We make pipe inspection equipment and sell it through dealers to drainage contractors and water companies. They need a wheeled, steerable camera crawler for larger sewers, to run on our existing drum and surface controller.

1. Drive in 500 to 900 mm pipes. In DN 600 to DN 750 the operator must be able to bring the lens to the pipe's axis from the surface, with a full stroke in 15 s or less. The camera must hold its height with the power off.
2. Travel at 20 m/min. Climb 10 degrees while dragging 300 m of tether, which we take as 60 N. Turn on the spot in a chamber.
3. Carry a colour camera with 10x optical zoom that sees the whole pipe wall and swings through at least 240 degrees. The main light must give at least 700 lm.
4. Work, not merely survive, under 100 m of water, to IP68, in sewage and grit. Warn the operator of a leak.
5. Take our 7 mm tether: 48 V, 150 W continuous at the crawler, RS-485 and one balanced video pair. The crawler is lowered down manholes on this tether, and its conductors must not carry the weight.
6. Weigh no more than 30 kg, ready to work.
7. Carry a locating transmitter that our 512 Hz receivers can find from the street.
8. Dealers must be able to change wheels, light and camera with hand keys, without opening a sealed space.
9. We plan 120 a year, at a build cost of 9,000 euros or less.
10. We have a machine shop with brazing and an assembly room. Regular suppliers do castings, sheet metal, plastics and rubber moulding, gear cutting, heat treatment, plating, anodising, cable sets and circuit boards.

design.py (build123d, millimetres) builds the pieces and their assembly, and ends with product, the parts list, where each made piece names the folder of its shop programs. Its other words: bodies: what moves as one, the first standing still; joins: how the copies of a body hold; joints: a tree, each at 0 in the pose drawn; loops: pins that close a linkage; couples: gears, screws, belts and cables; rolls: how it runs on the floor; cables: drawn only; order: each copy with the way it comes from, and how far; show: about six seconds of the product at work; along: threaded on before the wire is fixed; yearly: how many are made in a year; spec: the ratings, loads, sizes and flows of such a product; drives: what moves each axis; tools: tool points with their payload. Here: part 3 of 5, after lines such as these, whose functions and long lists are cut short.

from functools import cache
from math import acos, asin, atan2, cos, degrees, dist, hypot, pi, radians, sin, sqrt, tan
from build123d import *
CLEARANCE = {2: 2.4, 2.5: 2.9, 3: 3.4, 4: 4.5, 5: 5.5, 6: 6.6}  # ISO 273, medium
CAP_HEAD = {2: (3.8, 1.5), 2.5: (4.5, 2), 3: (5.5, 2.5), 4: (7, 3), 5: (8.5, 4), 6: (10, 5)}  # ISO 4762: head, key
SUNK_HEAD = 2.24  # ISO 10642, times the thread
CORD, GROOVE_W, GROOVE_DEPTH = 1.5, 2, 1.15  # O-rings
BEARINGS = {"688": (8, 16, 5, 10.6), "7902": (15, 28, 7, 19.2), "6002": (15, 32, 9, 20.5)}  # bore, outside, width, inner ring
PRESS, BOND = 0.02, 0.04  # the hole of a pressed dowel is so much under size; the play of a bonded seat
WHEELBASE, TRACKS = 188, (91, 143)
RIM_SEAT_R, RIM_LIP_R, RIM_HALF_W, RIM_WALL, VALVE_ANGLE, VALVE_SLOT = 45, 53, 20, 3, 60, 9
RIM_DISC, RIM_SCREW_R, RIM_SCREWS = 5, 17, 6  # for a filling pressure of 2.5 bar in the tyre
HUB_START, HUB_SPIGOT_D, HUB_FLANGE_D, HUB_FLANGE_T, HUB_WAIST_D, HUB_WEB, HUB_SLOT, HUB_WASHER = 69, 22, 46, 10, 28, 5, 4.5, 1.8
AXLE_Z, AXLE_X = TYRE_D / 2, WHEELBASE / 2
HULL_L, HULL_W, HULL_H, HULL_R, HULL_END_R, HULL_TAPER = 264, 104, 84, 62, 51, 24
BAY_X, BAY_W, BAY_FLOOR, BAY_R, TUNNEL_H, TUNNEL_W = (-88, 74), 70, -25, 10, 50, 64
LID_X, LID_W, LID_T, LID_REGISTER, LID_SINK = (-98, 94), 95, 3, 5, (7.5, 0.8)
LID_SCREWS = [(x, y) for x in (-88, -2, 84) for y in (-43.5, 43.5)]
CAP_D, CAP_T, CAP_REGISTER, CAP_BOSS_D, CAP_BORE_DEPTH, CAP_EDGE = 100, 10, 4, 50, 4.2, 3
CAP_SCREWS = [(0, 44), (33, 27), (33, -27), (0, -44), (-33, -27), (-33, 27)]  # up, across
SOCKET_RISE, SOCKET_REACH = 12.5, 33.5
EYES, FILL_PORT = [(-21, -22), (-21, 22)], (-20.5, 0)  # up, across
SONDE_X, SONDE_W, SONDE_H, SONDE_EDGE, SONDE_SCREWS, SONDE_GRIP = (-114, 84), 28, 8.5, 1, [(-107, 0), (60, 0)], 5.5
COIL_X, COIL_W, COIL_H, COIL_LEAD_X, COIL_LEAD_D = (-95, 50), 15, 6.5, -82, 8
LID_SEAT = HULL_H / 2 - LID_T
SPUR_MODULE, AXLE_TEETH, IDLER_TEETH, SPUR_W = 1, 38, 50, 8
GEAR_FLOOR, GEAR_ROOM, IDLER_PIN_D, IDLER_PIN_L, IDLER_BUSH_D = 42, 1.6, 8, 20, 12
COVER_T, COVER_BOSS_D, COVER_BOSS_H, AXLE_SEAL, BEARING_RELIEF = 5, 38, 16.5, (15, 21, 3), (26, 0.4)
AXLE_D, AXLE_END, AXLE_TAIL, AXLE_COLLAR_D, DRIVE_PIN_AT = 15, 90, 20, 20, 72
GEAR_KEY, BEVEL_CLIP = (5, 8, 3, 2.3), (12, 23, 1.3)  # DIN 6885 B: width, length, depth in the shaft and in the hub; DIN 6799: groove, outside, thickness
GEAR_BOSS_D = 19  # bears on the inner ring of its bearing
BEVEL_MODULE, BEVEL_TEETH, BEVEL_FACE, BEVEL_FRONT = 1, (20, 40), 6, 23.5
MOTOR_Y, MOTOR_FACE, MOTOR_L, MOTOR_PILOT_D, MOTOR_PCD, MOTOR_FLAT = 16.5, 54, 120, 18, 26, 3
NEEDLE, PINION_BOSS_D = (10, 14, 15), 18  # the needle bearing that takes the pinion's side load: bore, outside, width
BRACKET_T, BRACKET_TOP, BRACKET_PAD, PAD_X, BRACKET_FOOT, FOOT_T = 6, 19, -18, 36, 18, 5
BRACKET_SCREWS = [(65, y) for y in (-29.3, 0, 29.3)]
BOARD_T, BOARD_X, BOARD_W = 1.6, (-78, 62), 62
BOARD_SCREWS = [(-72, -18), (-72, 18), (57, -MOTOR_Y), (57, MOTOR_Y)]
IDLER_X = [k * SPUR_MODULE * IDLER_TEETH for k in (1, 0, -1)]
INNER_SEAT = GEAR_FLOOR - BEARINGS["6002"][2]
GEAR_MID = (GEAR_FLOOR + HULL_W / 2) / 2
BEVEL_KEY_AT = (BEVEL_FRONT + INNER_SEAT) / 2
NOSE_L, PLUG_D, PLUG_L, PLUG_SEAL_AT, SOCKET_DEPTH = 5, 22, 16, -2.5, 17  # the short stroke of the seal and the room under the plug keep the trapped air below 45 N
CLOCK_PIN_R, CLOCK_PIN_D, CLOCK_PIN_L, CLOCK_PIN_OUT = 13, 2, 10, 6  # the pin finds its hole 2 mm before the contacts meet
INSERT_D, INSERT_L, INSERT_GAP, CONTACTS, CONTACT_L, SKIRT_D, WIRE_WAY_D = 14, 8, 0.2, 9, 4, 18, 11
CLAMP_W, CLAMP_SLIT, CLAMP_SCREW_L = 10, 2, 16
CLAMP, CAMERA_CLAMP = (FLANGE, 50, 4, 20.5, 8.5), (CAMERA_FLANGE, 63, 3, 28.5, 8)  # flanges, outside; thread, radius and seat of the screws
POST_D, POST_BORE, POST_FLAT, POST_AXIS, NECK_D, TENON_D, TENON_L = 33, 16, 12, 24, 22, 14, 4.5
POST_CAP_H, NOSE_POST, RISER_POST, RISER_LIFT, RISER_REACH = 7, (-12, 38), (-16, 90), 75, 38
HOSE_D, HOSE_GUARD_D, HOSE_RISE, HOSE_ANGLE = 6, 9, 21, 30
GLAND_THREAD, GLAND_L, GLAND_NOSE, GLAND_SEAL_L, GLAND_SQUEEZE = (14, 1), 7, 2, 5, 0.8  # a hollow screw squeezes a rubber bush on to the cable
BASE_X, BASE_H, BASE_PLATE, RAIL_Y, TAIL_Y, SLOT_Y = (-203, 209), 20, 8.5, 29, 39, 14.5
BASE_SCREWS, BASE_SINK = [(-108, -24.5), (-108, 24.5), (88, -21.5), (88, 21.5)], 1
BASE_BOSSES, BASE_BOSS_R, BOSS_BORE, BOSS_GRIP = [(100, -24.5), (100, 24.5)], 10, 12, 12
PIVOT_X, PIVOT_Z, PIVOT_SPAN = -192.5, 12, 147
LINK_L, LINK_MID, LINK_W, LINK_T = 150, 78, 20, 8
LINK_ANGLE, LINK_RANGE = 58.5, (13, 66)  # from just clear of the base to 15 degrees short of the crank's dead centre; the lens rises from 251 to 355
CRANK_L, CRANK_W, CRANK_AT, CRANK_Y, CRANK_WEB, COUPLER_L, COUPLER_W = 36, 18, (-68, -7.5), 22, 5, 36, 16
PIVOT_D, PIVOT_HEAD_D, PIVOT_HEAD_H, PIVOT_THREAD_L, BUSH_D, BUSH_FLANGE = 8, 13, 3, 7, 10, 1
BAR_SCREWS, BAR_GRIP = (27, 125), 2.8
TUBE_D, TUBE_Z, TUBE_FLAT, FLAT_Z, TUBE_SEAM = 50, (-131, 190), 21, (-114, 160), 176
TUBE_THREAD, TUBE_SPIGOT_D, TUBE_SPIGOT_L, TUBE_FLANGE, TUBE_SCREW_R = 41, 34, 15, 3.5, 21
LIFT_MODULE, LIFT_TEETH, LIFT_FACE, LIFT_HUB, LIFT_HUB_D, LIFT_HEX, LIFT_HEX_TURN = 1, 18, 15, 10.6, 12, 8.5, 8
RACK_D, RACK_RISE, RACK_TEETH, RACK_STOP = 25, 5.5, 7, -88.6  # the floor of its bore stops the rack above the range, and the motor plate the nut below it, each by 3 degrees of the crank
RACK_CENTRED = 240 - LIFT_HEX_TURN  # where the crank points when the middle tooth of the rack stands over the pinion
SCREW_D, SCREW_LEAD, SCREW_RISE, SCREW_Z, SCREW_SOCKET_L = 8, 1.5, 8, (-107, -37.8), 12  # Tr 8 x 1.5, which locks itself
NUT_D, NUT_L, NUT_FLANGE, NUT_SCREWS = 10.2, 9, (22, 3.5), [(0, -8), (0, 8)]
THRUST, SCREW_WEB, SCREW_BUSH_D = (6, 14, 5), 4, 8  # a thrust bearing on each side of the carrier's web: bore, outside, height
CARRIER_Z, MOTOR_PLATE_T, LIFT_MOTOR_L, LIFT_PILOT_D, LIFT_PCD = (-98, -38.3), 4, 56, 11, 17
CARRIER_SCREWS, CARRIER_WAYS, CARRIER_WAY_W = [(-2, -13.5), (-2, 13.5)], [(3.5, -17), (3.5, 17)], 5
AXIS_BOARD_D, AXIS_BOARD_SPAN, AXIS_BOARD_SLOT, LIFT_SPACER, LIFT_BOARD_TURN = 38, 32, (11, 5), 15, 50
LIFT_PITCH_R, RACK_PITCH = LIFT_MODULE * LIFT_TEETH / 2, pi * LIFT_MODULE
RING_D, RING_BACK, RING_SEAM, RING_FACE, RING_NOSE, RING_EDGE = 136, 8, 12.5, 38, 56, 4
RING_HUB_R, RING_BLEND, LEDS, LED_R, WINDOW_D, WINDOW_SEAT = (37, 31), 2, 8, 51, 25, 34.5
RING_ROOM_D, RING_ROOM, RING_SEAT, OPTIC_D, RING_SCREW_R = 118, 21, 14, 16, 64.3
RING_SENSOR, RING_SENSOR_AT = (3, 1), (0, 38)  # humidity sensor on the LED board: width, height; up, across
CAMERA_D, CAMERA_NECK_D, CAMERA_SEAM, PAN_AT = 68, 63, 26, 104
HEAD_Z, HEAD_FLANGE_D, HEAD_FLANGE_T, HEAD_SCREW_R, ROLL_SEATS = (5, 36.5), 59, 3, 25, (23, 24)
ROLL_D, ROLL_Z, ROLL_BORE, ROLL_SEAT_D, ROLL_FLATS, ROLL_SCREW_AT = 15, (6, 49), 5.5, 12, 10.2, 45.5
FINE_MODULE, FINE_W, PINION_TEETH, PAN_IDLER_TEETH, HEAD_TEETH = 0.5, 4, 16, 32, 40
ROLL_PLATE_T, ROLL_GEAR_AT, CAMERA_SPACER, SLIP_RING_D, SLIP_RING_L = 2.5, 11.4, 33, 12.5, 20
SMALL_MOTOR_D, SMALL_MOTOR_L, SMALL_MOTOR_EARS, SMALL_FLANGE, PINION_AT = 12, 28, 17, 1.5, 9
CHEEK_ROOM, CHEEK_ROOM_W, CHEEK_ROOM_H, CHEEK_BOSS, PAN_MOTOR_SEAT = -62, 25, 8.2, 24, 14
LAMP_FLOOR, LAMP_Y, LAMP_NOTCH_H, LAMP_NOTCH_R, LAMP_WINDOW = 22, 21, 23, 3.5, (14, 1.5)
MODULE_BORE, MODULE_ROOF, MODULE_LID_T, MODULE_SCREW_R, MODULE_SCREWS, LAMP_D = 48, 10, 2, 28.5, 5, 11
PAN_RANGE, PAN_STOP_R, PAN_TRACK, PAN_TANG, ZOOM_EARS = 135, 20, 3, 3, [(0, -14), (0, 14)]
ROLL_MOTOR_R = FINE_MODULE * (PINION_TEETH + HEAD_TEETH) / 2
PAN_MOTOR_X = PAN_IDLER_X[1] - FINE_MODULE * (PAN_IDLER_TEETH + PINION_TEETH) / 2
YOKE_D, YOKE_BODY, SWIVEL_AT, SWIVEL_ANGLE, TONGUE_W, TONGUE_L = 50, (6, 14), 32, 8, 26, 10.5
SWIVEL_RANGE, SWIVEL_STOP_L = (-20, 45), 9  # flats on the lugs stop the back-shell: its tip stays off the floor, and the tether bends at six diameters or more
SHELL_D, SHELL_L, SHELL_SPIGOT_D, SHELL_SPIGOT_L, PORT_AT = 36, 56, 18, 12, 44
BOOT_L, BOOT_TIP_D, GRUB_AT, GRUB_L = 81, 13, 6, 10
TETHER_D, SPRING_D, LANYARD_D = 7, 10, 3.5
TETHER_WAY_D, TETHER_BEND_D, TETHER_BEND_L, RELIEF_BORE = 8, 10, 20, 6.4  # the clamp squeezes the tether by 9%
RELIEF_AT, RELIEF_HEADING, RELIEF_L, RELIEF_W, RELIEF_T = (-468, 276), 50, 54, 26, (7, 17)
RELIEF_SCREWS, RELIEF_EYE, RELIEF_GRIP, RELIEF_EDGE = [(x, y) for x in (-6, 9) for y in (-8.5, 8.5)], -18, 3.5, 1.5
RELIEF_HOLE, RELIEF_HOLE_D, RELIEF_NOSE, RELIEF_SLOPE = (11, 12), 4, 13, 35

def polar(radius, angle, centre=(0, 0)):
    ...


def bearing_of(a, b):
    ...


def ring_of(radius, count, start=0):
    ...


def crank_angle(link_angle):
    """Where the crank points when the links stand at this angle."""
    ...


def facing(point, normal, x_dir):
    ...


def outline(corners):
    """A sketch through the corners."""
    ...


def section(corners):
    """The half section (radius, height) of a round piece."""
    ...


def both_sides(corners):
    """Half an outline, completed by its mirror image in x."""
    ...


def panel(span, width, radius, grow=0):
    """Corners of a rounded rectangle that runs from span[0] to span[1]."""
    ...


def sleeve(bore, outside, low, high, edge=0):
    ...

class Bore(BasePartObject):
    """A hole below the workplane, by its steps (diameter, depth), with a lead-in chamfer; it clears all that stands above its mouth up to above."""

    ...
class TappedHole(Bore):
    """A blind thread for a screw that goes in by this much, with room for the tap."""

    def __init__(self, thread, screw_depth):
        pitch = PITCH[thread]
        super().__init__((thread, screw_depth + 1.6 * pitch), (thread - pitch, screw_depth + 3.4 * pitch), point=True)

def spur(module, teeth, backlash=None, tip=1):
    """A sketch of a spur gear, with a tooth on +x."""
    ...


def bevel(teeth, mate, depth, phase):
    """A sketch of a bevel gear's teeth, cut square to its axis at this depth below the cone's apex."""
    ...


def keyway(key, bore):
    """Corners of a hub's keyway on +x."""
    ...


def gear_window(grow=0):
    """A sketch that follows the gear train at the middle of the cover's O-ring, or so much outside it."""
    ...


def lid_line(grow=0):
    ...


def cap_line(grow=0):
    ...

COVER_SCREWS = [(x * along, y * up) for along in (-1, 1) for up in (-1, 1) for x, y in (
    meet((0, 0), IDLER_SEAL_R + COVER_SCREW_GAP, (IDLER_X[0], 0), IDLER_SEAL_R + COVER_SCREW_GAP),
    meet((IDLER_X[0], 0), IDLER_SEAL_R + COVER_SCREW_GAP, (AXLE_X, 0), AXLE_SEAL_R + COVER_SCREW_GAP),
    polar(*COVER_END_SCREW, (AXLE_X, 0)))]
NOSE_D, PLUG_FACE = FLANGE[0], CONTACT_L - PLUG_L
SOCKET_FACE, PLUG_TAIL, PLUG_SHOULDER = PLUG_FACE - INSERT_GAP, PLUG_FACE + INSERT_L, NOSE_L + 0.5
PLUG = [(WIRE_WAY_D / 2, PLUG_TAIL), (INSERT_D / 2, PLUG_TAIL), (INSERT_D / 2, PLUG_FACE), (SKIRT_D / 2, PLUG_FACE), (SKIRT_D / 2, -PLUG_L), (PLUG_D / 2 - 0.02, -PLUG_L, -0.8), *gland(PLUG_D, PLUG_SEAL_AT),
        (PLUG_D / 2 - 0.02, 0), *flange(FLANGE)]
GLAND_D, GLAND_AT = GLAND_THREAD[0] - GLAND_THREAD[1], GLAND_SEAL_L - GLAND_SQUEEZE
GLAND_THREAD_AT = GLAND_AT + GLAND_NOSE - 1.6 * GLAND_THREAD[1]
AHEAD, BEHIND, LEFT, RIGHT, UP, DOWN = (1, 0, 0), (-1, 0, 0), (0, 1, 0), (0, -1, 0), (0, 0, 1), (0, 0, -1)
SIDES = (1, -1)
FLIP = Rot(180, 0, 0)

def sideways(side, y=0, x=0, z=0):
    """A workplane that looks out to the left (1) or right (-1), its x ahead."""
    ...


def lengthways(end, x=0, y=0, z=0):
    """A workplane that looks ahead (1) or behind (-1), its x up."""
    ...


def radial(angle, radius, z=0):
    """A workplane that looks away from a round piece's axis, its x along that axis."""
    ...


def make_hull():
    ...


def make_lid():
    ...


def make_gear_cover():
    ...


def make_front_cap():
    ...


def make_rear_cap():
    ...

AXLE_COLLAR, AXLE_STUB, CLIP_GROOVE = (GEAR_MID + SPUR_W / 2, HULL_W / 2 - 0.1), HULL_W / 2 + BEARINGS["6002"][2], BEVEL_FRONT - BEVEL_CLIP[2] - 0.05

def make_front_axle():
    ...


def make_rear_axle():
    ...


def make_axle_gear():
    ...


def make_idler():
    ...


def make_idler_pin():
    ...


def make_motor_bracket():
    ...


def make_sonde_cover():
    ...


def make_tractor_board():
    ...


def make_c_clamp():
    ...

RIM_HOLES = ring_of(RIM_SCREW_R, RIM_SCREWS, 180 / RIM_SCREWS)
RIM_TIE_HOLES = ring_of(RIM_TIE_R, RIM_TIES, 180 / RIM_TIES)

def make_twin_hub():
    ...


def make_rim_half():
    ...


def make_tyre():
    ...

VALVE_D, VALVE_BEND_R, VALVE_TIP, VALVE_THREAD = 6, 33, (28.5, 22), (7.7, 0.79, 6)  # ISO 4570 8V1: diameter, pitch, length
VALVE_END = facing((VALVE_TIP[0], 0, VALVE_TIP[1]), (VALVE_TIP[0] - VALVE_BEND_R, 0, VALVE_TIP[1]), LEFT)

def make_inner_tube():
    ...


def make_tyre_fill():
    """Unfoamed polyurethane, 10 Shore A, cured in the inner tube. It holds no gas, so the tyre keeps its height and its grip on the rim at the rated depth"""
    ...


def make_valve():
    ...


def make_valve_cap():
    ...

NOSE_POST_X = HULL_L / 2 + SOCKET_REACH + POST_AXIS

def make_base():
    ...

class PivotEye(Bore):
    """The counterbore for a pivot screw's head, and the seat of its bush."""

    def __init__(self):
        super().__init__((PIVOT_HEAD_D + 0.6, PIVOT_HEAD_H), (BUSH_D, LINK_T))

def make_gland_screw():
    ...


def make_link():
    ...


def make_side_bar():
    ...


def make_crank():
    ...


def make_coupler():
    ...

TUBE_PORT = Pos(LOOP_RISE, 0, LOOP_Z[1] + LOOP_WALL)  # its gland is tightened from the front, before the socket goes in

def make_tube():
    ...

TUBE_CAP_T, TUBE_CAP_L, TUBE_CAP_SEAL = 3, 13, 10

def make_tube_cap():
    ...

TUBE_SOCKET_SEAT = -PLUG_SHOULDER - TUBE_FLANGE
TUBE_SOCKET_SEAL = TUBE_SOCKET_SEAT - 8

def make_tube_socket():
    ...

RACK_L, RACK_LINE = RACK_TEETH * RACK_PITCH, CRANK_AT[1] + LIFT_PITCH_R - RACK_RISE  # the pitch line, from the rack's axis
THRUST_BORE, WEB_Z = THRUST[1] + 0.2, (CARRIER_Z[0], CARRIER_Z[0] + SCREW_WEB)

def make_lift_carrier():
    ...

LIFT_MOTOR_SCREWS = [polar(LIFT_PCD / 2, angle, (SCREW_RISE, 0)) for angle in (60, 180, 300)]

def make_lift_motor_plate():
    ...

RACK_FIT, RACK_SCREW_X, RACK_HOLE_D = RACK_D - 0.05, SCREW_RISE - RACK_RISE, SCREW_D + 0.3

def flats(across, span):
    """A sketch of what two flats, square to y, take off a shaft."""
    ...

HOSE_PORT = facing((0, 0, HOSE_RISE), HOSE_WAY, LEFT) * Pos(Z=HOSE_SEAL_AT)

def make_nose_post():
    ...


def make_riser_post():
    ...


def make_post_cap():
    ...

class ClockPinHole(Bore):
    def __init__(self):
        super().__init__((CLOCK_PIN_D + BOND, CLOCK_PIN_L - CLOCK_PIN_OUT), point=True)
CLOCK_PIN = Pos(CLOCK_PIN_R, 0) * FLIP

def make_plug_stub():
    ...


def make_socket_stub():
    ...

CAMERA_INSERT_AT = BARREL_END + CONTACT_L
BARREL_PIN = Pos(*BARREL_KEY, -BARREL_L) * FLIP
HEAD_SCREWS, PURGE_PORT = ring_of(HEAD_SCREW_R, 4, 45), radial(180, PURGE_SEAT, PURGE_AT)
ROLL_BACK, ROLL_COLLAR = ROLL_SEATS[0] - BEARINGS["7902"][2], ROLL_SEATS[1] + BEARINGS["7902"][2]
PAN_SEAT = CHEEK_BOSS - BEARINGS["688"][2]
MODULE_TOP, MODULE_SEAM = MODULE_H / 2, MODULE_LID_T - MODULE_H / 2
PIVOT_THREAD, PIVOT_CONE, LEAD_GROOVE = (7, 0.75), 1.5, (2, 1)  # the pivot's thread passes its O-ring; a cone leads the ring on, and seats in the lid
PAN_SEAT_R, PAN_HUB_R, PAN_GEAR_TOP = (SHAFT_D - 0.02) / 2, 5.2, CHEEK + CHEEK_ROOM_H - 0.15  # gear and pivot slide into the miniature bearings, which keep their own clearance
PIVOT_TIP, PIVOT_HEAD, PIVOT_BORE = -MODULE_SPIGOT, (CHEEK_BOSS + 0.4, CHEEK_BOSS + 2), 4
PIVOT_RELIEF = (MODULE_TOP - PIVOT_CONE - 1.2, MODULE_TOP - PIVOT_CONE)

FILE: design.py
PAN_PIVOT = [(PIVOT_BORE / 2, PIVOT_TIP, -0.4), (PIVOT_THREAD[0] / 2, PIVOT_TIP, -0.4), (PIVOT_THREAD[0] / 2, PIVOT_RELIEF[0]), *[(3, z) for z in PIVOT_RELIEF], (PIVOT_THREAD[0] / 2, PIVOT_RELIEF[1]), (PAN_SEAT_R, MODULE_TOP),
             (PAN_SEAT_R, CHEEK_BOSS), (PAN_HUB_R, CHEEK_BOSS), (PAN_HUB_R, PIVOT_HEAD[0]), (6, PIVOT_HEAD[0]), (6, PIVOT_HEAD[1]), (PIVOT_BORE / 2, PIVOT_HEAD[1], -1.1)]


def make_pan_pivot():
    with BuildPart() as pivot:
        revolve(section(PAN_PIVOT), Axis.Z)
        extrude(flats(2 * PAN_HUB_R + 0.6, PIVOT_HEAD), PIVOT_HEAD[1] - PIVOT_HEAD[0], mode=Mode.SUBTRACT)  # for an 11 mm spanner
    return pivot.part


# ---------------------------------------------------------------- Tether end

YOKE_END, YOKE_W, GROMMET_AT = SWIVEL_AT + TONGUE_L, TONGUE_W + 2 * (BUSH_FLANGE + LINK_T), YOKE_BODY[1] - GLAND_L - GLAND_AT
YOKE = [*PLUG, (NOSE_D / 2, YOKE_BODY[0]), (YOKE_D / 2, YOKE_BODY[0], -1), (YOKE_D / 2, YOKE_END), (GLAND_THREAD[0] / 2 + 0.5, YOKE_END), (GLAND_THREAD[0] / 2 + 0.5, YOKE_BODY[1]), (GLAND_THREAD[0] / 2, YOKE_BODY[1]),
        (GLAND_THREAD[0] / 2, GROMMET_AT + GLAND_THREAD_AT), (GLAND_D / 2, GROMMET_AT + GLAND_THREAD_AT), (GLAND_D / 2, GROMMET_AT), (TETHER_WAY_D / 2, GROMMET_AT), (TETHER_WAY_D / 2, 0), (WIRE_WAY_D / 2, 0)]
SIDE_VIEW = facing((0, 0, 0), LEFT, UP)


def tongue():
    """A sketch, seen from the side, of the back-shell, which runs out in a tongue with a round end."""
    return SIDE_VIEW * outline(both_sides([(-LINK_W / 2, LINK_W / 2, LINK_W / 2), (TONGUE_L, LINK_W / 2, 4), (TONGUE_L, SHELL_D), (SHELL_END + 1, SHELL_D)]))


def stop_lug():
    """A sketch, seen from the side, of the yoke: the end of each lug has a flat for each end of the swivel's range."""
    tangents = [polar(TONGUE_L, angle, (SWIVEL_AT, 0)) for angle in SWIVEL_RANGE]
    low, high = (polar(SWIVEL_STOP_L, angle + turn, point) for angle, turn, point in zip(SWIVEL_RANGE, (-90, 90), tangents))
    corners = [(-PLUG_L - 1, -YOKE_D), (YOKE_BODY[1], -YOKE_D), (YOKE_BODY[1], low[1], 4), low, tangents[0], (*tangents[1], 0, 1.5 * TONGUE_L), high, (YOKE_BODY[1], high[1], 4), (YOKE_BODY[1], YOKE_D), (-PLUG_L - 1, YOKE_D)]
    return SIDE_VIEW * outline(corners)


def make_yoke():
    with BuildPart() as yoke:
        revolve(section(YOKE), Axis.Z)
        extrude(stop_lug(), YOKE_W / 2, both=True, mode=Mode.INTERSECT)
        extrude(radial(0, 0) * outline(panel((YOKE_BODY[1], 2 * YOKE_END), TONGUE_W + 2 * BUSH_FLANGE, 5)), YOKE_D, both=True, mode=Mode.SUBTRACT)
        with Locations([radial(angle, YOKE_W / 2, SWIVEL_AT) for angle in (90, -90)]):
            PivotEye()
        with Locations(CLOCK_PIN):
            ClockPinHole()
    return yoke.part


SHELL_END, POTTING_D, POTTING_AT = SHELL_L + SHELL_SPIGOT_L, 12, 24
GRUB_ROOT, GRUB_SPAN = SHELL_D / 2 - GRUB_L, (SHELL_L + GRUB_AT - 2.2, SHELL_L + GRUB_AT + 2.2)
GRUB_GROOVE = [(SHELL_SPIGOT_D / 2, GRUB_SPAN[0]), (GRUB_ROOT, GRUB_SPAN[0]), (GRUB_ROOT, GRUB_SPAN[1]), (SHELL_SPIGOT_D / 2, GRUB_SPAN[1])]  # takes the grub screws' tips
BACK_SHELL = [(TETHER_BEND_D / 2, -LINK_W / 2), (SHELL_D / 2, -LINK_W / 2), (SHELL_D / 2, SHELL_L, -0.5), (SHELL_SPIGOT_D / 2, SHELL_L), *GRUB_GROOVE, (SHELL_SPIGOT_D / 2, SHELL_END, -0.8),
              (POTTING_D / 2, SHELL_END), (POTTING_D / 2, POTTING_AT), (TETHER_WAY_D / 2, POTTING_AT), (TETHER_WAY_D / 2, TETHER_BEND_L), (TETHER_BEND_D / 2, TETHER_BEND_L)]
PORT_SEAT = SHELL_D / 2 - 4


def make_back_shell():
    with BuildPart() as shell:
        revolve(section(BACK_SHELL), Axis.Z)
        extrude(tongue(), SHELL_D, both=True, mode=Mode.INTERSECT)
        extrude(flats(TONGUE_W, (-LINK_W, TONGUE_L)), LINK_W + TONGUE_L, mode=Mode.SUBTRACT)
        extrude(radial(0, 0) * outline(panel((-LINK_W, TONGUE_L - 0.5), TETHER_BEND_D + 0.5, TETHER_BEND_D / 2)), SHELL_D, both=True, mode=Mode.SUBTRACT)  # the cable bends here
        for angle in (90, -90):
            with Locations(radial(angle, TONGUE_W / 2)):
                Bore((6, TONGUE_W / 2))
            with Locations(radial(angle, PORT_SEAT, PORT_AT)):  # potting ports
                Bore((8, 0), (4, PORT_SEAT), above=SHELL_D / 2)
    return shell.part


BOOT = [(SHELL_SPIGOT_D / 2 + 0.05, 0), (SHELL_D / 2, 0), (SHELL_D / 2, 2 * GRUB_AT + 4, 30), (BOOT_TIP_D / 2, BOOT_L), (SPRING_D / 2 + 0.1, BOOT_L), (SPRING_D / 2 + 0.1, SHELL_SPIGOT_L + 0.5),
        (SHELL_SPIGOT_D / 2 + 0.05, SHELL_SPIGOT_L + 0.5)]
GRUBS = (60, 180, 300)


def make_boot():
    with BuildPart() as boot:
        revolve(section(BOOT), Axis.Z)
        with Locations([radial(angle, SHELL_D / 2, GRUB_AT) for angle in GRUBS]):
            Bore((4, SHELL_D / 2 - 5), above=1)
    return boot.part


def relief_half(height):
    """Half of the strain-relief clamp, its parting face on z = 0."""
    nose = RELIEF_L / 2
    with BuildPart() as half:
        extrude(outline(both_sides([(nose, 6, 2), (nose - RELIEF_NOSE, RELIEF_W / 2, 6), (-nose, RELIEF_W / 2, 3)])), height, dir=UP)
        Cylinder(RELIEF_BORE / 2, RELIEF_L + 2, rotation=(0, 90, 0), mode=Mode.SUBTRACT)
    return half.part


def make_relief_base():
    with BuildPart() as base:
        add(relief_half(RELIEF_T[0]))
        with Locations((0, 0, RELIEF_T[0])), Locations(RELIEF_SCREWS):  # the screws go in from below
            Bore((6, RELIEF_T[0] - RELIEF_GRIP), (CLEARANCE[3], RELIEF_T[0]))
    return base.part


def make_relief_top():
    with BuildPart() as top:
        add(relief_half(RELIEF_T[1]))
        chamfer(top.edges().group_by(Axis.Z)[-1], RELIEF_EDGE)
        split(bisect_by=Plane(Pos(RELIEF_L / 2 - RELIEF_NOSE, 0, RELIEF_T[1]) * Rot(Y=RELIEF_SLOPE)), keep=Keep.BOTTOM)
        with Locations((RELIEF_EYE, 0, RELIEF_T[1])):
            TappedHole(6, 8)
        with Locations(FLIP), Locations(RELIEF_SCREWS):
            TappedHole(3, 10 - RELIEF_GRIP)
        with Locations(sideways(-1, RELIEF_W / 2, *RELIEF_HOLE)):
            Bore((RELIEF_HOLE_D, RELIEF_W))
    return top.part


# ---------------------------------------------------------------- Bought parts

def round_part(corners):
    with BuildPart() as part:
        revolve(section(corners), Axis.Z)
    return part.part


def keyed_screw(corners, key, depth):
    with BuildPart() as screw:
        revolve(section(corners), Axis.Z)
        with BuildSketch(Plane.XY.offset(corners[-1][1])):
            RegularPolygon(key / 2, 6, major_radius=False)
        extrude(amount=-depth, mode=Mode.SUBTRACT)
    return screw.part


def shank(thread, length):
    return [(0, -length), (thread / 2, -length, -0.12 * thread)]


@cache
def make_cap_screw(thread, length):
    head, key = CAP_HEAD[thread]
    return keyed_screw([*shank(thread, length), (thread / 2, 0), (head / 2, 0), (head / 2, thread, -thread / 10), (0, thread)], key, 0.55 * thread)

@cache
def make_sunk_screw(thread, length):
    head = SUNK_HEAD * thread / 2
    return keyed_screw([*shank(thread, length), (thread / 2, thread / 2 - head), (head, 0), (0, 0)], 0.64 * thread, 0.44 * thread)


@cache
def make_set_screw(thread, length):
    return keyed_screw([*shank(thread, length), (thread / 2, 0), (0, 0)], thread / 2, min(0.5 * thread, length / 2))


@cache
def make_flange_screw(thread, length):
    return keyed_screw([*shank(thread, length), (thread / 2, 0), (1.16 * thread, 0), (1.16 * thread, 0.18 * thread), (0.9 * thread, 0.18 * thread),
                        (0.45 * thread, 0.55 * thread, 0, thread), (0, 0.55 * thread)], 0.6 * thread, 0.35 * thread)


def make_slotted_screw(thread, length):
    with BuildPart() as screw:
        revolve(section([*shank(thread, length), (thread / 2, 0), (4.75, 0), (4.75, 3, 1.2), (0, 3)]), Axis.Z)
        with Locations((0, 0, 3)):
            Box(10, 1.2, 2.6, mode=Mode.SUBTRACT)
    return screw.part


PIVOT_SHOULDER = BUSH_FLANGE + LINK_T - PIVOT_HEAD_H + 0.1


def make_pivot_screw():
    top = PIVOT_SHOULDER + PIVOT_HEAD_H
    return keyed_screw([*shank(6, PIVOT_THREAD_L), (3, 0), (PIVOT_D / 2 - 0.01, 0), (PIVOT_D / 2 - 0.01, PIVOT_SHOULDER), (PIVOT_HEAD_D / 2, PIVOT_SHOULDER), (PIVOT_HEAD_D / 2, top, -0.6), (0, top)], 4, 2.6)


def make_pivot_bush():
    top = BUSH_FLANGE + LINK_T - PIVOT_HEAD_H
    return round_part([(PIVOT_D / 2 + 0.02, 0), (7.5, 0), (7.5, BUSH_FLANGE), (BUSH_D / 2 + 0.02, BUSH_FLANGE), (BUSH_D / 2 + 0.02, top, -0.3), (PIVOT_D / 2 + 0.02, top)])


def make_blanking_plug():
    seat = BUSH_FLANGE + LINK_T - PIVOT_HEAD_H
    ribs = [corner for z in (2, 4) for corner in ((BUSH_D / 2, z), (BUSH_D / 2 + 0.3, z + 1), (BUSH_D / 2, z + 1))]
    face, head_r, head_t = BUSH_FLANGE + LINK_T, 9.5, 2
    with BuildPart() as plug:
        revolve(section([(0, 1.5), (BUSH_D / 2, 1.5, -0.3), *ribs, (BUSH_D / 2, seat), (PIVOT_HEAD_D / 2, seat), (PIVOT_HEAD_D / 2, face), (head_r, face), (head_r, face + head_t), (0, face + head_t)]), Axis.Z)
        with BuildSketch(Plane.XY.offset(face)):
            with PolarLocations(head_r, 20):
                Circle(0.7)
        extrude(amount=head_t, mode=Mode.SUBTRACT)
    return plug.part


def make_eye_bolt():
    with BuildPart() as bolt:
        revolve(section([*shank(6, 8), (3, 0), (6.5, 0), (6.5, 2), (4, 5), (0, 5)]), Axis.Z)
        with Locations((0, 0, EYE_H)):
            Torus(EYE_R, EYE_WIRE_R, rotation=(90, 0, 0))
    return bolt.part


EYE_H, EYE_R, EYE_WIRE_R = 11.5, 8, 2.3


@cache
def make_dowel(diameter, length):
    return round_part(sleeve(0, diameter, 0, length, diameter / 10))


def make_spacer(thread, stud, stud_length, across, length):
    with BuildPart() as spacer:
        with BuildSketch():
            RegularPolygon(across / 2, 6, major_radius=False)
        extrude(amount=length)
        revolve(section([*shank(stud, stud_length), (stud / 2, 0), (0, 0)]), Axis.Z)
        with Locations((0, 0, length)):
            Bore((thread, 3 * thread))
    return spacer.part


def make_key(key):
    with BuildPart() as part:
        with BuildSketch():
            Rectangle(key[1], key[0])
        extrude(amount=key[0])
    return part.part


def make_e_clip():
    groove_d, outside, thickness = BEVEL_CLIP
    with BuildPart() as clip:
        with BuildSketch():
            Circle(outside / 2)
            Circle(groove_d / 2, mode=Mode.SUBTRACT)
            add(outline(both_sides([(outside / 2 + 1, groove_d / 2 + 0.2), (groove_d / 4, groove_d / 2 - 0.8)])), mode=Mode.SUBTRACT)
        extrude(amount=thickness)
    return clip.part


def make_thin_nut(thread, across):
    with BuildPart() as nut:
        with BuildSketch():
            RegularPolygon(across / 2, 6, major_radius=False)
            Circle(thread / 2, mode=Mode.SUBTRACT)
        extrude(amount=thread / 2)
    return nut.part


TIE_NUT_H = 4.6


def make_flange_nut(thread, across, flange_d):
    with BuildPart() as nut:
        with BuildSketch():
            RegularPolygon(across / 2, 6, major_radius=False)
        extrude(amount=TIE_NUT_H)
        revolve(section(sleeve(0, flange_d, 0, 1)), Axis.Z)
        Cylinder(thread / 2, 2 * TIE_NUT_H, mode=Mode.SUBTRACT)
    return nut.part


@cache
def make_inner_ring(name):
    bore, _, width, shoulder = BEARINGS[name]
    return round_part(sleeve(bore, shoulder, 0, width))


@cache
def make_outer_ring(name):
    _, outside, width, shoulder = BEARINGS[name]
    return round_part([(shoulder / 2 + 0.1, 0), (outside / 2, 0, -0.3), (outside / 2, width, -0.3), (shoulder / 2 + 0.1, width)])


def make_shaft_washer():
    """The turning ring of a thrust bearing that stands on z = 0."""
    return round_part(sleeve(THRUST[0] + 0.02, THRUST[1] - 0.2, THRUST[2] - 1.4, THRUST[2]))


def make_housing_washer():
    """Its fixed ring, with the balls and their cage."""
    return round_part(sleeve(THRUST[0] + 0.2, THRUST[1], 0, THRUST[2] - 1.45))


def make_lip_seal(bore, outside, width):
    lip, wall = bore / 2 - 0.2, outside / 2 + 0.05
    return round_part([(bore / 2 + 0.5, 0), (wall, 0), (wall, width), (wall - 0.9, width), (wall - 0.9, 0.9), (bore / 2 + 1.1, 0.9), (bore / 2 + 0.8, width - 0.3), (lip, width - 0.8)])


@cache
def make_o_ring(bore):
    with BuildPart() as ring:
        Torus((bore + CORD) / 2, CORD / 2)
    return ring.part


def make_face_ring(line):
    """An O-ring as it lies in its groove, the groove's mouth on z = 0."""
    path = Pos(Z=CORD / 2 - GROOVE_DEPTH) * line().wire()
    with BuildPart() as ring:
        with BuildSketch(Plane(path @ 0, z_dir=path % 0)):
            Circle(CORD / 2)
        sweep(path=path)
    return ring.part


def make_idler_bush():
    return round_part(sleeve(IDLER_PIN_D + 0.04, IDLER_BUSH_D + 0.04, -4.8, 4.8, 0.3))


def bevel_gear(teeth, mate, phase, behind):
    """A stock bevel gear below its cone's apex; behind: the corners of its back and hub."""
    cone, distance = atan2(teeth, mate), BEVEL_MODULE * hypot(teeth, mate) / 2
    on_cone = lambda along, high: (along * sin(cone) + high * cos(cone), high * sin(cone) - along * cos(cone))
    toe, share = distance - BEVEL_FACE, 1 - BEVEL_FACE / distance
    heel_root, toe_root = on_cone(distance, -2.2), on_cone(toe, -1.6 * share)
    blank = [(0, toe_root[1]), (0, behind[-1][1]), *behind[::-1], heel_root, on_cone(distance, 1.2), on_cone(toe, 1.2 * share), toe_root]
    near, far = -on_cone(toe, 1.4)[1], -heel_root[1] + 0.01
    with BuildPart() as gear:
        loft([Pos(Z=-depth) * bevel(teeth, mate, depth, phase) for depth in (near, far)], ruled=True)
        revolve(section([(0, heel_root[1]), heel_root, *behind, (0, behind[-1][1])]), Axis.Z)
        revolve(section(blank), Axis.Z, mode=Mode.INTERSECT)
    return gear.part


def make_bevel_wheel():
    back, hub = MOTOR_Y - INNER_SEAT + 0.1, GEAR_BOSS_D / 2
    with BuildPart() as wheel:
        add(bevel_gear(*BEVEL_TEETH[::-1], 0, [(17.5, -14), (12.5, -14), (12.5, back + 1.5), (hub, back + 1.5), (hub, back)]))
        revolve(section(sleeve(0, BEVEL_CLIP[1], back + 2, MOTOR_Y - BEVEL_FRONT)), Axis.Z)
        Cylinder(AXLE_D / 2, 2 * MOTOR_Y + 10, mode=Mode.SUBTRACT)
        extrude(outline(keyway(GEAR_KEY, AXLE_D)), 2 * MOTOR_Y, dir=DOWN, mode=Mode.SUBTRACT)
    return wheel.part


def make_bevel_pinion():
    back, journal = MOTOR_FACE + BRACKET_FOOT + 0.3 - AXLE_X, NEEDLE[0] / 2 - 0.015
    with BuildPart() as pinion:
        add(bevel_gear(*BEVEL_TEETH, 180 / BEVEL_TEETH[0], [(7.5, back), (journal, back), (journal, MOTOR_FACE + MOTOR_FLAT - AXLE_X)]))
        with BuildSketch():
            Circle(3 + BOND / 2)
            split(bisect_by=Plane.YZ.offset(2.5 + BOND / 2), keep=Keep.BOTTOM)
        extrude(amount=MOTOR_FACE - AXLE_X, mode=Mode.SUBTRACT)
    return pinion.part


def make_drive_gearmotor():
    with BuildPart() as motor:
        revolve(section([(0, -MOTOR_L), (12, -MOTOR_L), (12, 9 - MOTOR_L), (15, 9 - MOTOR_L), (15, -43), (16, -43), (16, 0, -0.4), (MOTOR_PILOT_D / 2 - 0.02, 0), (MOTOR_PILOT_D / 2 - 0.02, 2),
                         (3.03, 2), (3.03, -12), (0, -12)]), Axis.Z)
        with Locations(ring_of(MOTOR_PCD / 2, 4, 45)):
            Bore((3, 6))
    return motor.part


def make_motor_shaft(diameter, inside, length, flat_from):
    with BuildPart() as shaft:
        revolve(section(sleeve(0, diameter, 0.1 - inside, length, 0.2)), Axis.Z)
        extrude(radial(0, diameter / 2 - 0.5) * outline(panel((flat_from, length + 1), diameter, 0)), 1, dir=AHEAD, mode=Mode.SUBTRACT)
    return shaft.part


def make_lift_gearmotor():
    with BuildPart() as motor:
        revolve(section([(0, -LIFT_MOTOR_L), (9, -LIFT_MOTOR_L), (9, 5 - LIFT_MOTOR_L), (11, 5 - LIFT_MOTOR_L, -0.5), (11, 0, -0.3), (LIFT_PILOT_D / 2 - 0.02, 0), (LIFT_PILOT_D / 2 - 0.02, 2),
                         (2.03, 2), (2.03, -8), (0, -8)]), Axis.Z)
        with Locations(ring_of(LIFT_PCD / 2, 3, 60)):
            Bore((2, 4.5))
    return motor.part


SCREW_SHOULDER, SCREW_LOCK_AT = WEB_Z[1] + THRUST[2], WEB_Z[0] - THRUST[2]


def make_lead_screw():
    journal = THRUST[0] / 2 - 0.02
    with BuildPart() as screw:
        revolve(section([(0, SCREW_Z[0]), (journal, SCREW_Z[0], -0.5), (journal, SCREW_SHOULDER), (SCREW_D / 2 - 0.05, SCREW_SHOULDER), (SCREW_D / 2 - 0.05, SCREW_Z[1], -0.4), (0, SCREW_Z[1])]), Axis.Z)
        with BuildSketch(Plane.XY.offset(SCREW_Z[1])):  # slides on the flat of the motor's shaft, so that no thrust reaches the gearhead
            Circle(2.05)
            split(bisect_by=Plane.YZ.offset(1.53), keep=Keep.BOTTOM)
        extrude(amount=-SCREW_SOCKET_L, mode=Mode.SUBTRACT)
    return screw.part


def make_lead_nut():
    with BuildPart() as nut:
        revolve(section(sleeve(0, NUT_D, 0, NUT_L)), Axis.Z)
        with BuildSketch():
            SlotOverall(NUT_FLANGE[0], NUT_D + 0.2, rotation=90)
            with Locations(NUT_SCREWS):
                Circle(CLEARANCE[3] / 2, mode=Mode.SUBTRACT)
        extrude(amount=NUT_FLANGE[1])
        Cylinder(SCREW_D / 2, 2 * NUT_L, mode=Mode.SUBTRACT)
    return nut.part


FILL_VALVE_L, FILL_WASHER_T, FILL_SQUEEZE = 14, 1.5, 0.3


def make_fill_valve():
    with BuildPart() as valve:
        revolve(section([*shank(5, 8), (2.5, 0), (3, 0), (3, FILL_VALVE_L - VALVE_THREAD[2]), (VALVE_THREAD[0] / 2, FILL_VALVE_L - VALVE_THREAD[2]), (VALVE_THREAD[0] / 2, FILL_VALVE_L), (0, FILL_VALVE_L)]), Axis.Z)
        with BuildSketch():
            RegularPolygon(4.5, 6, major_radius=False, rotation=30)
        extrude(amount=5)
    return valve.part


def make_fill_cap():
    """The core of a valve opens inward, so under water it is this cap that seals: its washer presses on the valve's mouth."""
    diameter, pitch, length = VALVE_THREAD
    with BuildPart() as cap:
        with BuildSketch(Plane.XY.offset(-length)):
            RegularPolygon(5, 6, major_radius=False, rotation=30)
        extrude(amount=length + 3)
        with Locations(Pos(Z=-length) * FLIP):
            Bore((diameter, length), (diameter - pitch, length + FILL_WASHER_T - FILL_SQUEEZE))
    return cap.part


def make_head_gearmotor():
    with BuildPart() as motor:
        revolve(section([(0, -SMALL_MOTOR_L), (SMALL_MOTOR_D / 2, -SMALL_MOTOR_L, -0.4), (SMALL_MOTOR_D / 2, 0), (2.95, 0), (2.95, 1.5), (0, 1.5)]), Axis.Z)
        with BuildSketch():
            RectangleRounded(6, SMALL_MOTOR_EARS + 4, 2.9)
            with Locations(ring_of(SMALL_MOTOR_EARS / 2, 2, 90)):
                Circle(1.1, mode=Mode.SUBTRACT)
        extrude(amount=-SMALL_FLANGE)
        with Locations((0, 0, 1.5)):
            Bore((3.06, 7.5))
    return motor.part


HEAD_PINION_SCREW = PINION_AT - 2.2


def make_head_pinion():
    with BuildPart() as pinion:
        extrude(Pos(Z=PINION_AT) * Rot(Z=180 / PINION_TEETH) * spur(FINE_MODULE, PINION_TEETH, 0.06), FINE_W, dir=UP)
        revolve(section([(0, PINION_AT - 4.5), (4, PINION_AT - 4.5), (4, PINION_AT - 0.6), (3.2, PINION_AT - 0.6), (3.2, PINION_AT), (0, PINION_AT)]), Axis.Z)
        Cylinder(1.5, 40, mode=Mode.SUBTRACT)
        with Locations(radial(0, 4, HEAD_PINION_SCREW)):
            Bore((2, 4), above=1)
    return pinion.part


def make_contact_plug():
    with BuildPart() as insert:
        revolve(section(sleeve(0, INSERT_D - 0.04, 0, INSERT_L)), Axis.Z)
        with BuildSketch():
            with Locations(CONTACT_PLACES):
                Circle(0.5)
        extrude(amount=-CONTACT_L)
    return insert.part


def make_contact_socket():
    with BuildPart() as insert:
        revolve(section(sleeve(0, INSERT_D - 0.04, -INSERT_L, 0)), Axis.Z)
        with Locations(CONTACT_PLACES):
            Bore((1, CONTACT_L + 0.5))
    return insert.part


CONTACT_PLACES = [(0, 0), *ring_of(4, CONTACTS)[1:]]  # a jig sets the gap in the ring of contacts in line with the clocking pin while the epoxy cures


def make_sonde_coil():
    with BuildPart() as coil:
        extrude(outline(panel(COIL_X, COIL_W, COIL_W / 2, -0.1)), COIL_H - 0.1, dir=UP)
        with BuildSketch():
            with Locations((COIL_LEAD_X, 0)):
                Circle(COIL_LEAD_D / 2 - 0.05)
        extrude(amount=-LID_T - LID_REGISTER)
    return coil.part


def make_optic():
    return round_part([(0, RING_SEAT + BOARD_T + 3), (3, RING_SEAT + BOARD_T + 3), (OPTIC_D / 2 - 0.15, WINDOW_SEAT - 3, 0, 26), (OPTIC_D / 2 - 0.15, WINDOW_SEAT), (0, WINDOW_SEAT)])


def make_disc(diameter, thickness, bore=0):
    return round_part(sleeve(bore, diameter, 0, thickness))


def make_humidity_sensor():
    with BuildPart() as sensor:
        with BuildSketch():
            Rectangle(RING_SENSOR[0], RING_SENSOR[0])
        extrude(amount=RING_SENSOR[1])
    return sensor.part


ZOOM_X, ZOOM_W, ZOOM_H = (-14, 20), 22, 17


def make_zoom_block():
    with BuildPart() as block:
        extrude(Pos(Z=MODULE_ROOF) * outline(panel(ZOOM_X, ZOOM_W, 2)), ZOOM_H, dir=DOWN)
        with BuildSketch(Plane.XY.offset(MODULE_ROOF)):
            RectangleRounded(7, 2 * ZOOM_EARS[1][1] + 6, 3)
            with Locations(ZOOM_EARS):
                Circle(1.35, mode=Mode.SUBTRACT)
        extrude(amount=-2.5)
        with BuildSketch(Plane.YZ.offset(ZOOM_X[1])):
            Circle(5.5)
        extrude(amount=3)
    return block.part


def make_slip_ring():
    return round_part([(0, -SLIP_RING_L), (SLIP_RING_D / 2 - 0.03, -SLIP_RING_L, -0.4), (SLIP_RING_D / 2 - 0.03, 0), (2.8, 0), (2.8, -10), (0, -10)])


def make_slip_ring_rotor():
    return round_part(sleeve(0, ROLL_BORE - 0.06, -9.9, 7))


# ---------------------------------------------------------------- Where the modules stand

ROBOT = Rot(0, 0, -90)
HULL = ROBOT * Pos(Z=AXLE_Z)
DECK, LID = HULL * Pos(Z=HULL_H / 2), HULL * Pos(Z=LID_SEAT)
SIDE = [HULL * sideways(side) for side in SIDES]
COVERS = [place * Pos(Z=HULL_W / 2) for place in SIDE]
CAPS = [HULL * lengthways(end, HULL_L / 2) for end in (1, -1)]
NOSE, TAIL = (place * Pos(SOCKET_RISE, 0, SOCKET_REACH) for place in CAPS)
AXLES = [place * Pos(X=x) for x in (AXLE_X, -AXLE_X) for place in SIDE]  # left front, right front, left rear, right rear
IDLERS = [place * Pos(x, 0, GEAR_MID) * Rot(Z=(k + 1) % 2 * 180 / IDLER_TEETH) for place in SIDE for k, x in enumerate(IDLER_X)]
MOTORS = [HULL * lengthways(1, MOTOR_FACE, side * MOTOR_Y) for side in SIDES]
WHEELS = [place * Rot(Z=side * VALVE_ANGLE) * Pos(Z=y) * turn for place, side in zip(AXLES, SIDES * 2) for y, turn in zip(TRACKS, (FLIP, Pos()))]
NOSE_UPRIGHT = HULL * Pos(NOSE_POST_X, 0, SOCKET_RISE)

LOW_PIVOTS = [(PIVOT_X, PIVOT_Z), (PIVOT_X + PIVOT_SPAN, PIVOT_Z)]
TOP_PIVOTS = [polar(LINK_L, LINK_ANGLE, pivot) for pivot in LOW_PIVOTS]
MID_PIVOTS = [polar(LINK_MID, LINK_ANGLE, pivot) for pivot in LOW_PIVOTS]
CRANK_PIVOT = (TOP_PIVOTS[0][0] + CRANK_AT[0], TOP_PIVOTS[0][1] + CRANK_AT[1])
CRANK_ANGLE = crank_angle(LINK_ANGLE)
ELBOW = polar(CRANK_L, CRANK_ANGLE, CRANK_PIVOT)
CRANK_FACE = CRANK_Y + LINK_T


def pinned(side, y, point, angle=0):
    """A place on one side of the linkage, its x at this angle above the horizontal."""
    return DECK * sideways(side, y, *point) * Rot(Z=-side * angle)


LINKS = [pinned(side, y + BUSH_FLANGE, pivot, LINK_ANGLE) for pivot, y in zip(LOW_PIVOTS, (TAIL_Y, RAIL_Y)) for side in SIDES]  # rear left, rear right, front left, front right
PIVOTS = [pinned(side, y, point) for point, y in ((LOW_PIVOTS[0], TAIL_Y), (LOW_PIVOTS[1], RAIL_Y), (TOP_PIVOTS[0], TAIL_Y), (TOP_PIVOTS[1], RAIL_Y), (MID_PIVOTS[0], TAIL_Y), (ELBOW, CRANK_FACE))
          for side in SIDES]
BARS = [pinned(side, TUBE_FLAT, TOP_PIVOTS[0]) for side in SIDES]
CRANK_AXIS = [pinned(side, 0, CRANK_PIVOT, CRANK_ANGLE) for side in SIDES]
CARRIER = DECK * lengthways(1, TOP_PIVOTS[0][0], z=TOP_PIVOTS[0][1])
RACK_AXIS = CARRIER * Pos(RACK_RISE, 0, CRANK_AT[0] - LIFT_PITCH_R * radians(CRANK_ANGLE - RACK_CENTRED))
PINION_AXIS = CRANK_AXIS[1] * Rot(Z=LIFT_HEX_TURN)
SCREW_AXIS, LEAD_NUT = CARRIER * Pos(X=SCREW_RISE), RACK_AXIS * Pos(RACK_SCREW_X, 0, RACK_L / 2)
LIFT_MOTOR = SCREW_AXIS * Pos(Z=CARRIER_Z[1] + MOTOR_PLATE_T) * FLIP
LIFT_BOARD = CARRIER * Pos(Z=CARRIER_Z[0] - LIFT_SPACER - BOARD_T) * Rot(Z=LIFT_BOARD_TURN)
TUBE_END = CARRIER * Pos(Z=TUBE_Z[1] - TUBE_SOCKET_SEAT)
RISER = DECK * Pos(TOP_PIVOTS[0][0] + TUBE_Z[1] - TUBE_SOCKET_SEAT + POST_AXIS, 0, TOP_PIVOTS[0][1])
RING = RISER * lengthways(1, RISER_REACH, z=RISER_LIFT)
CAMERA = RING * Pos(Z=RING_NOSE)
ROLL_MOTOR = CAMERA * Pos(-ROLL_MOTOR_R, 0, HEAD_Z[0] - ROLL_PLATE_T)
CAMERA_BOARD = CAMERA * Pos(Z=HEAD_Z[0] - ROLL_PLATE_T - CAMERA_SPACER - BOARD_T) * Rot(Z=90)
PAN = CAMERA * radial(0, 0, PAN_AT)
CHEEKS = [PAN, PAN * FLIP]
PAN_MOTOR = PAN * Pos(PAN_MOTOR_X, 0, PAN_MOTOR_SEAT + SMALL_FLANGE)
SMALL_MOTORS = [ROLL_MOTOR, PAN_MOTOR]
PINIONS = [ROLL_MOTOR, PAN_MOTOR * Rot(Z=180)]
LAMPS = [PAN * lengthways(1, LAMP_FLOOR - LAMP_WINDOW[1], side * LAMP_Y) for side in SIDES]
SWIVEL = TAIL * Pos(Z=SWIVEL_AT) * Rot(Y=SWIVEL_ANGLE)
SWIVEL_PIVOTS = [SWIVEL * radial(angle, TONGUE_W / 2) for angle in (90, -90)]
RELIEF = ROBOT * Pos(*RELIEF_AT, RELIEF_T[0]) * Rot(Z=RELIEF_HEADING)
SOCKETS = [NOSE, TAIL, TUBE_END, RING]
EYE_BOLTS = [*[CAPS[1] * Pos(*eye, CAP_T) for eye in EYES], RELIEF * Pos(RELIEF_EYE, 0, RELIEF_T[1])]
AXLE_BEARINGS = [place * Pos(Z=z) for z in (INNER_SEAT, HULL_W / 2) for place in AXLES]
SMALL_BEARINGS = [place * Pos(Z=PAN_SEAT) for place in CHEEKS]
THRUST_BEARINGS = [SCREW_AXIS * Pos(Z=WEB_Z[1]), SCREW_AXIS * Pos(Z=WEB_Z[0]) * FLIP]
GLANDS = [NOSE_UPRIGHT * HOSE_PORT, CARRIER * TUBE_PORT, TAIL * Pos(Z=GROMMET_AT)]
ROLL_BEARINGS = [CAMERA * Pos(Z=z) for z in (ROLL_BACK, ROLL_SEATS[1])]
FILL_VALVE = CAPS[1] * Pos(*FILL_PORT, CAP_T)
TEST_PLUGS = [CARRIER * Pos(Z=TUBE_Z[0] - TUBE_CAP_T) * FLIP, CAMERA * PURGE_PORT]
AXLE_SEALS = [place * Pos(Z=HULL_W / 2 + COVER_BOSS_H - AXLE_SEAL[2]) * turn for turn in (FLIP, Pos()) for place in AXLES]  # back to back: the inner lip holds the gas in, the outer the water out
CLAMP_HALVES, CAMERA_CLAMP_HALVES = ([place * Rot(Z=turn) for place in places for turn in (0, 180)] for places in (SOCKETS, [CAMERA]))

# Where the inserts meet, pins looking along -z. The live tether has the sockets.
MATINGS = [NOSE * Pos(Z=PLUG_FACE), TAIL * Pos(Z=SOCKET_FACE) * FLIP, TUBE_END * Pos(Z=PLUG_FACE), RING * Pos(Z=PLUG_FACE), CAMERA * Pos(Z=CAMERA_INSERT_AT)]


def each(piece, places):
    return [place * piece for place in places]


def spread(place, points, z=0):
    return [place * Pos(x, y, z) for x, y in points]


def clamp_screw_place(place, size):
    return place * sideways(1, size[4], size[3])


if __name__ == "__main__":
    assembly = Compound(children=[
        HULL * make_hull(),  # Hull-1
        LID * make_lid(),  # Lid-1
        LID * make_face_ring(lid_line),  # Lid O-ring-1
        *each(make_sunk_screw(3, 8), spread(LID, LID_SCREWS, LID_T - LID_SINK[1])),  # Lid screw
        *each(make_gear_cover(), COVERS),  # Gear cover
        *each(make_face_ring(gear_window), COVERS),  # Cover O-ring
        *each(make_sunk_screw(3, 10), [p for place in COVERS for p in spread(place, COVER_SCREWS, COVER_T)]),  # Cover screw
        CAPS[0] * make_front_cap(),  # Front cap-1
        CAPS[1] * make_rear_cap(),  # Rear cap-1
        *each(make_face_ring(cap_line), CAPS),  # Cap O-ring
        *each(make_cap_screw(4, 12), [p for place in CAPS for p in spread(place, CAP_SCREWS, CAP_T - CAP_BORE_DEPTH)]),  # Cap screw
        FILL_VALVE * make_fill_valve(),  # Fill valve-1
        FILL_VALVE * Pos(Z=FILL_VALVE_L) * make_fill_cap(),  # Fill cap-1
        FILL_VALVE * Pos(Z=FILL_VALVE_L - FILL_SQUEEZE) * make_disc(VALVE_THREAD[0] - VALVE_THREAD[1], FILL_WASHER_T, 3),  # Fill cap washer-1
        *each(make_flange_screw(5, 8), TEST_PLUGS),  # Test plug
        *each(make_eye_bolt(), EYE_BOLTS),  # Eye bolt
        *each(make_front_axle(), AXLES[:2]),  # Front axle
        *each(make_rear_axle(), AXLES[2:]),  # Rear axle
        *each(make_axle_gear(), [place * Pos(Z=GEAR_MID) for place in AXLES]),  # Axle gear
        *each(make_key(GEAR_KEY), [place * radial(0, AXLE_D / 2 - GEAR_KEY[2], GEAR_MID - 0.5) for place in AXLES]),  # Gear key
        *each(make_inner_ring("6002"), AXLE_BEARINGS),  # Axle bearing inner ring
        *each(make_outer_ring("6002"), AXLE_BEARINGS),  # Axle bearing outer ring
        *each(make_lip_seal(*AXLE_SEAL), AXLE_SEALS),  # Axle seal
        *each(make_dowel(4.04, 20), [place * radial(0, -10, DRIVE_PIN_AT) for place in AXLES]),  # Drive pin
        *each(make_idler(), IDLERS),  # Idler gear
        *each(make_idler_bush(), IDLERS),  # Idler bush
        *each(make_idler_pin(), [place * Pos(Z=BAY_W / 2 + 0.2 - GEAR_MID) for place in IDLERS]),  # Idler pin
        *each(make_bevel_wheel(), [place * Pos(Z=MOTOR_Y) * FLIP for place in AXLES[:2]]),  # Bevel wheel
        *each(make_key(GEAR_KEY), [place * radial(0, AXLE_D / 2 - GEAR_KEY[2], BEVEL_KEY_AT) for place in AXLES[:2]]),  # Bevel key
        *each(make_e_clip(), [place * Pos(Z=CLIP_GROOVE + 0.03) * Rot(Z=180) for place in AXLES[:2]]),  # Bevel clip
        *each(make_bevel_pinion(), [place * Pos(Z=AXLE_X - MOTOR_FACE) for place in MOTORS]),  # Bevel pinion
        *each(make_disc(NEEDLE[1], NEEDLE[2], NEEDLE[0] + 0.01), [place * Pos(Z=BRACKET_FOOT - NEEDLE[2]) for place in MOTORS]),  # Pinion bearing
        *each(make_drive_gearmotor(), MOTORS),  # Drive gearmotor
        *each(make_motor_shaft(6, 12, 21, MOTOR_FLAT), MOTORS),  # Drive gearmotor shaft
        HULL * make_motor_bracket(),  # Motor bracket-1
        *each(make_sunk_screw(3, 10), [p for place in MOTORS for p in spread(place, ring_of(MOTOR_PCD / 2, 4, 45), BRACKET_T)]),  # Drive motor screw
        *each(make_cap_screw(4, 12), spread(HULL, BRACKET_SCREWS, BRACKET_PAD + FOOT_T)),  # Bracket screw
        HULL * Pos(Z=BRACKET_TOP) * make_tractor_board(),  # Tractor board-1
        *each(make_spacer(3, 3, 6, 5.5, BRACKET_TOP - BAY_FLOOR), spread(HULL, BOARD_SCREWS[:2], BAY_FLOOR)),  # Board spacer
        *each(make_cap_screw(3, 6), spread(HULL, BOARD_SCREWS, BRACKET_TOP + BOARD_T)),  # Board screw
        DECK * make_sonde_cover(),  # Sonde cover-1
        DECK * make_sonde_coil(),  # Sonde coil-1
        *each(make_cap_screw(3, 10), spread(DECK, SONDE_SCREWS, SONDE_GRIP)),  # Sonde screw
        *each(make_c_clamp(), CLAMP_HALVES),  # C-clamp
        *each(make_cap_screw(CLAMP[2], CLAMP_SCREW_L), [clamp_screw_place(place, CLAMP) for place in CLAMP_HALVES]),  # C-clamp screw
        *each(make_contact_socket(), [place * Pos(Z=-INSERT_GAP) for place in MATINGS]),  # Contact socket
        *each(make_contact_plug(), MATINGS),  # Contact plug
        *each(make_o_ring(19.5), [place * Pos(Z=PLUG_SEAL_AT) for place in SOCKETS]),  # Plug O-ring
        *each(make_dowel(CLOCK_PIN_D, CLOCK_PIN_L), [place * Pos(Z=CLOCK_PIN_OUT - CLOCK_PIN_L) for place in (*[socket * CLOCK_PIN for socket in SOCKETS], CAMERA * BARREL_PIN)]),  # Clocking pin
        *each(make_twin_hub(), AXLES),  # Twin hub
        *each(make_disc(10.8, HUB_WASHER, 6.5), [place * Pos(Z=AXLE_END + HUB_WEB) for place in AXLES]),  # Hub lock washer
        *each(make_cap_screw(6, 16), [place * Pos(Z=AXLE_END + HUB_WEB + HUB_WASHER) for place in AXLES]),  # Hub screw
        *each(make_rim_half(), [place * turn for place in WHEELS for turn in (FLIP, Pos())]),  # Rim half

        *each(make_flange_screw(5, 16), [p for place in WHEELS for p in spread(place, RIM_HOLES, RIM_DISC)]),  # Rim screw
        *each(make_flange_screw(4, 16), [p for place in WHEELS for p in spread(place, RIM_TIE_HOLES, RIM_DISC)]),  # Rim tie screw
        *each(make_flange_nut(4, 7, 10), [p * FLIP for place in WHEELS for p in spread(place, RIM_TIE_HOLES, -RIM_DISC)]),  # Rim tie nut
        *each(make_tyre(), [place * Rot(Z=90 - VALVE_ANGLE) for place in WHEELS]),  # Tyre
        *each(make_inner_tube(), WHEELS),  # Inner tube
        *each(make_tyre_fill(), WHEELS),  # Tyre fill
        *each(make_valve(), WHEELS),  # Tyre valve
        *each(make_valve_cap(), [place * VALVE_END for place in WHEELS]),  # Valve cap
        DECK * make_base(),  # Elevator base-1
        *each(make_slotted_screw(5, 30), spread(DECK, BASE_SCREWS, BASE_H - BASE_SINK)),  # Base screw
        *each(make_cap_screw(5, 20), spread(DECK, BASE_BOSSES, BOSS_GRIP)),  # Boss screw
        NOSE_UPRIGHT * make_nose_post(),  # Nose post-1
        RISER * make_riser_post(),  # Riser post-1
        *each(make_post_cap(), [NOSE_UPRIGHT * Pos(Z=NOSE_POST[0]) * FLIP, RISER * Pos(Z=RISER_POST[1])]),  # Post cap
        *each(make_disc(GLAND_D, GLAND_SEAL_L, HOSE_D), GLANDS[:2]),  # Hose seal
        *each(make_gland_screw(), [place * Pos(Z=GLAND_AT) for place in GLANDS]),  # Gland screw
        *each(make_plug_stub(), [NOSE, TUBE_END]),  # Plug stub
        RING * make_socket_stub(),  # Socket stub-1
        *each(make_link(), LINKS),  # Link
        *each(make_pivot_screw(), PIVOTS + SWIVEL_PIVOTS),  # Pivot screw
        *each(make_pivot_bush(), PIVOTS + SWIVEL_PIVOTS),  # Pivot bush
        *each(make_blanking_plug(), [pinned(side, RAIL_Y, MID_PIVOTS[1]) for side in SIDES]),  # Blanking plug
        *each(make_side_bar(), BARS),  # Side bar
        *each(make_cap_screw(5, 10), [place * Pos(x, 0, BAR_GRIP) for place in BARS for x in BAR_SCREWS]),  # Bar screw
        *each(make_crank(), [place * Pos(Z=CRANK_Y) for place in CRANK_AXIS]),  # Crank
        *each(make_flange_screw(4, 8), [place * Pos(Z=CRANK_Y + CRANK_WEB) for place in CRANK_AXIS]),  # Crank screw
        *each(make_coupler(), [pinned(side, CRANK_FACE + BUSH_FLANGE, ELBOW, bearing_of(ELBOW, MID_PIVOTS[0])) for side in SIDES]),  # Coupler
        CARRIER * make_tube(),  # Elevator tube-1
        CARRIER * Pos(Z=TUBE_Z[0]) * make_tube_cap(),  # Tube cap-1
        CARRIER * Pos(Z=TUBE_Z[0] + TUBE_CAP_SEAL) * make_o_ring(36.5),  # Tube cap O-ring-1
        TUBE_END * make_tube_socket(),  # Tube socket-1
        TUBE_END * Pos(Z=TUBE_SOCKET_SEAL) * make_o_ring(31.5),  # Tube socket O-ring-1
        *each(make_sunk_screw(3, 10), spread(TUBE_END, ring_of(TUBE_SCREW_R, 4, 45), -PLUG_SHOULDER)),  # Tube socket screw
        CARRIER * make_lift_carrier(),  # Lift carrier-1
        CARRIER * Pos(Z=CARRIER_Z[1]) * make_lift_motor_plate(),  # Lift motor plate-1
        *each(make_cap_screw(3, 10), spread(CARRIER, CARRIER_SCREWS, CARRIER_Z[1] + MOTOR_PLATE_T)),  # Motor plate screw
        LIFT_MOTOR * make_lift_gearmotor(),  # Lift gearmotor-1
        LIFT_MOTOR * make_motor_shaft(4, 8, 15, 3),  # Lift gearmotor shaft-1
        *each(make_sunk_screw(2, 8), spread(CARRIER * Pos(Z=CARRIER_Z[1]) * FLIP, LIFT_MOTOR_SCREWS)),  # Lift motor screw
        SCREW_AXIS * make_lead_screw(),  # Lead screw-1
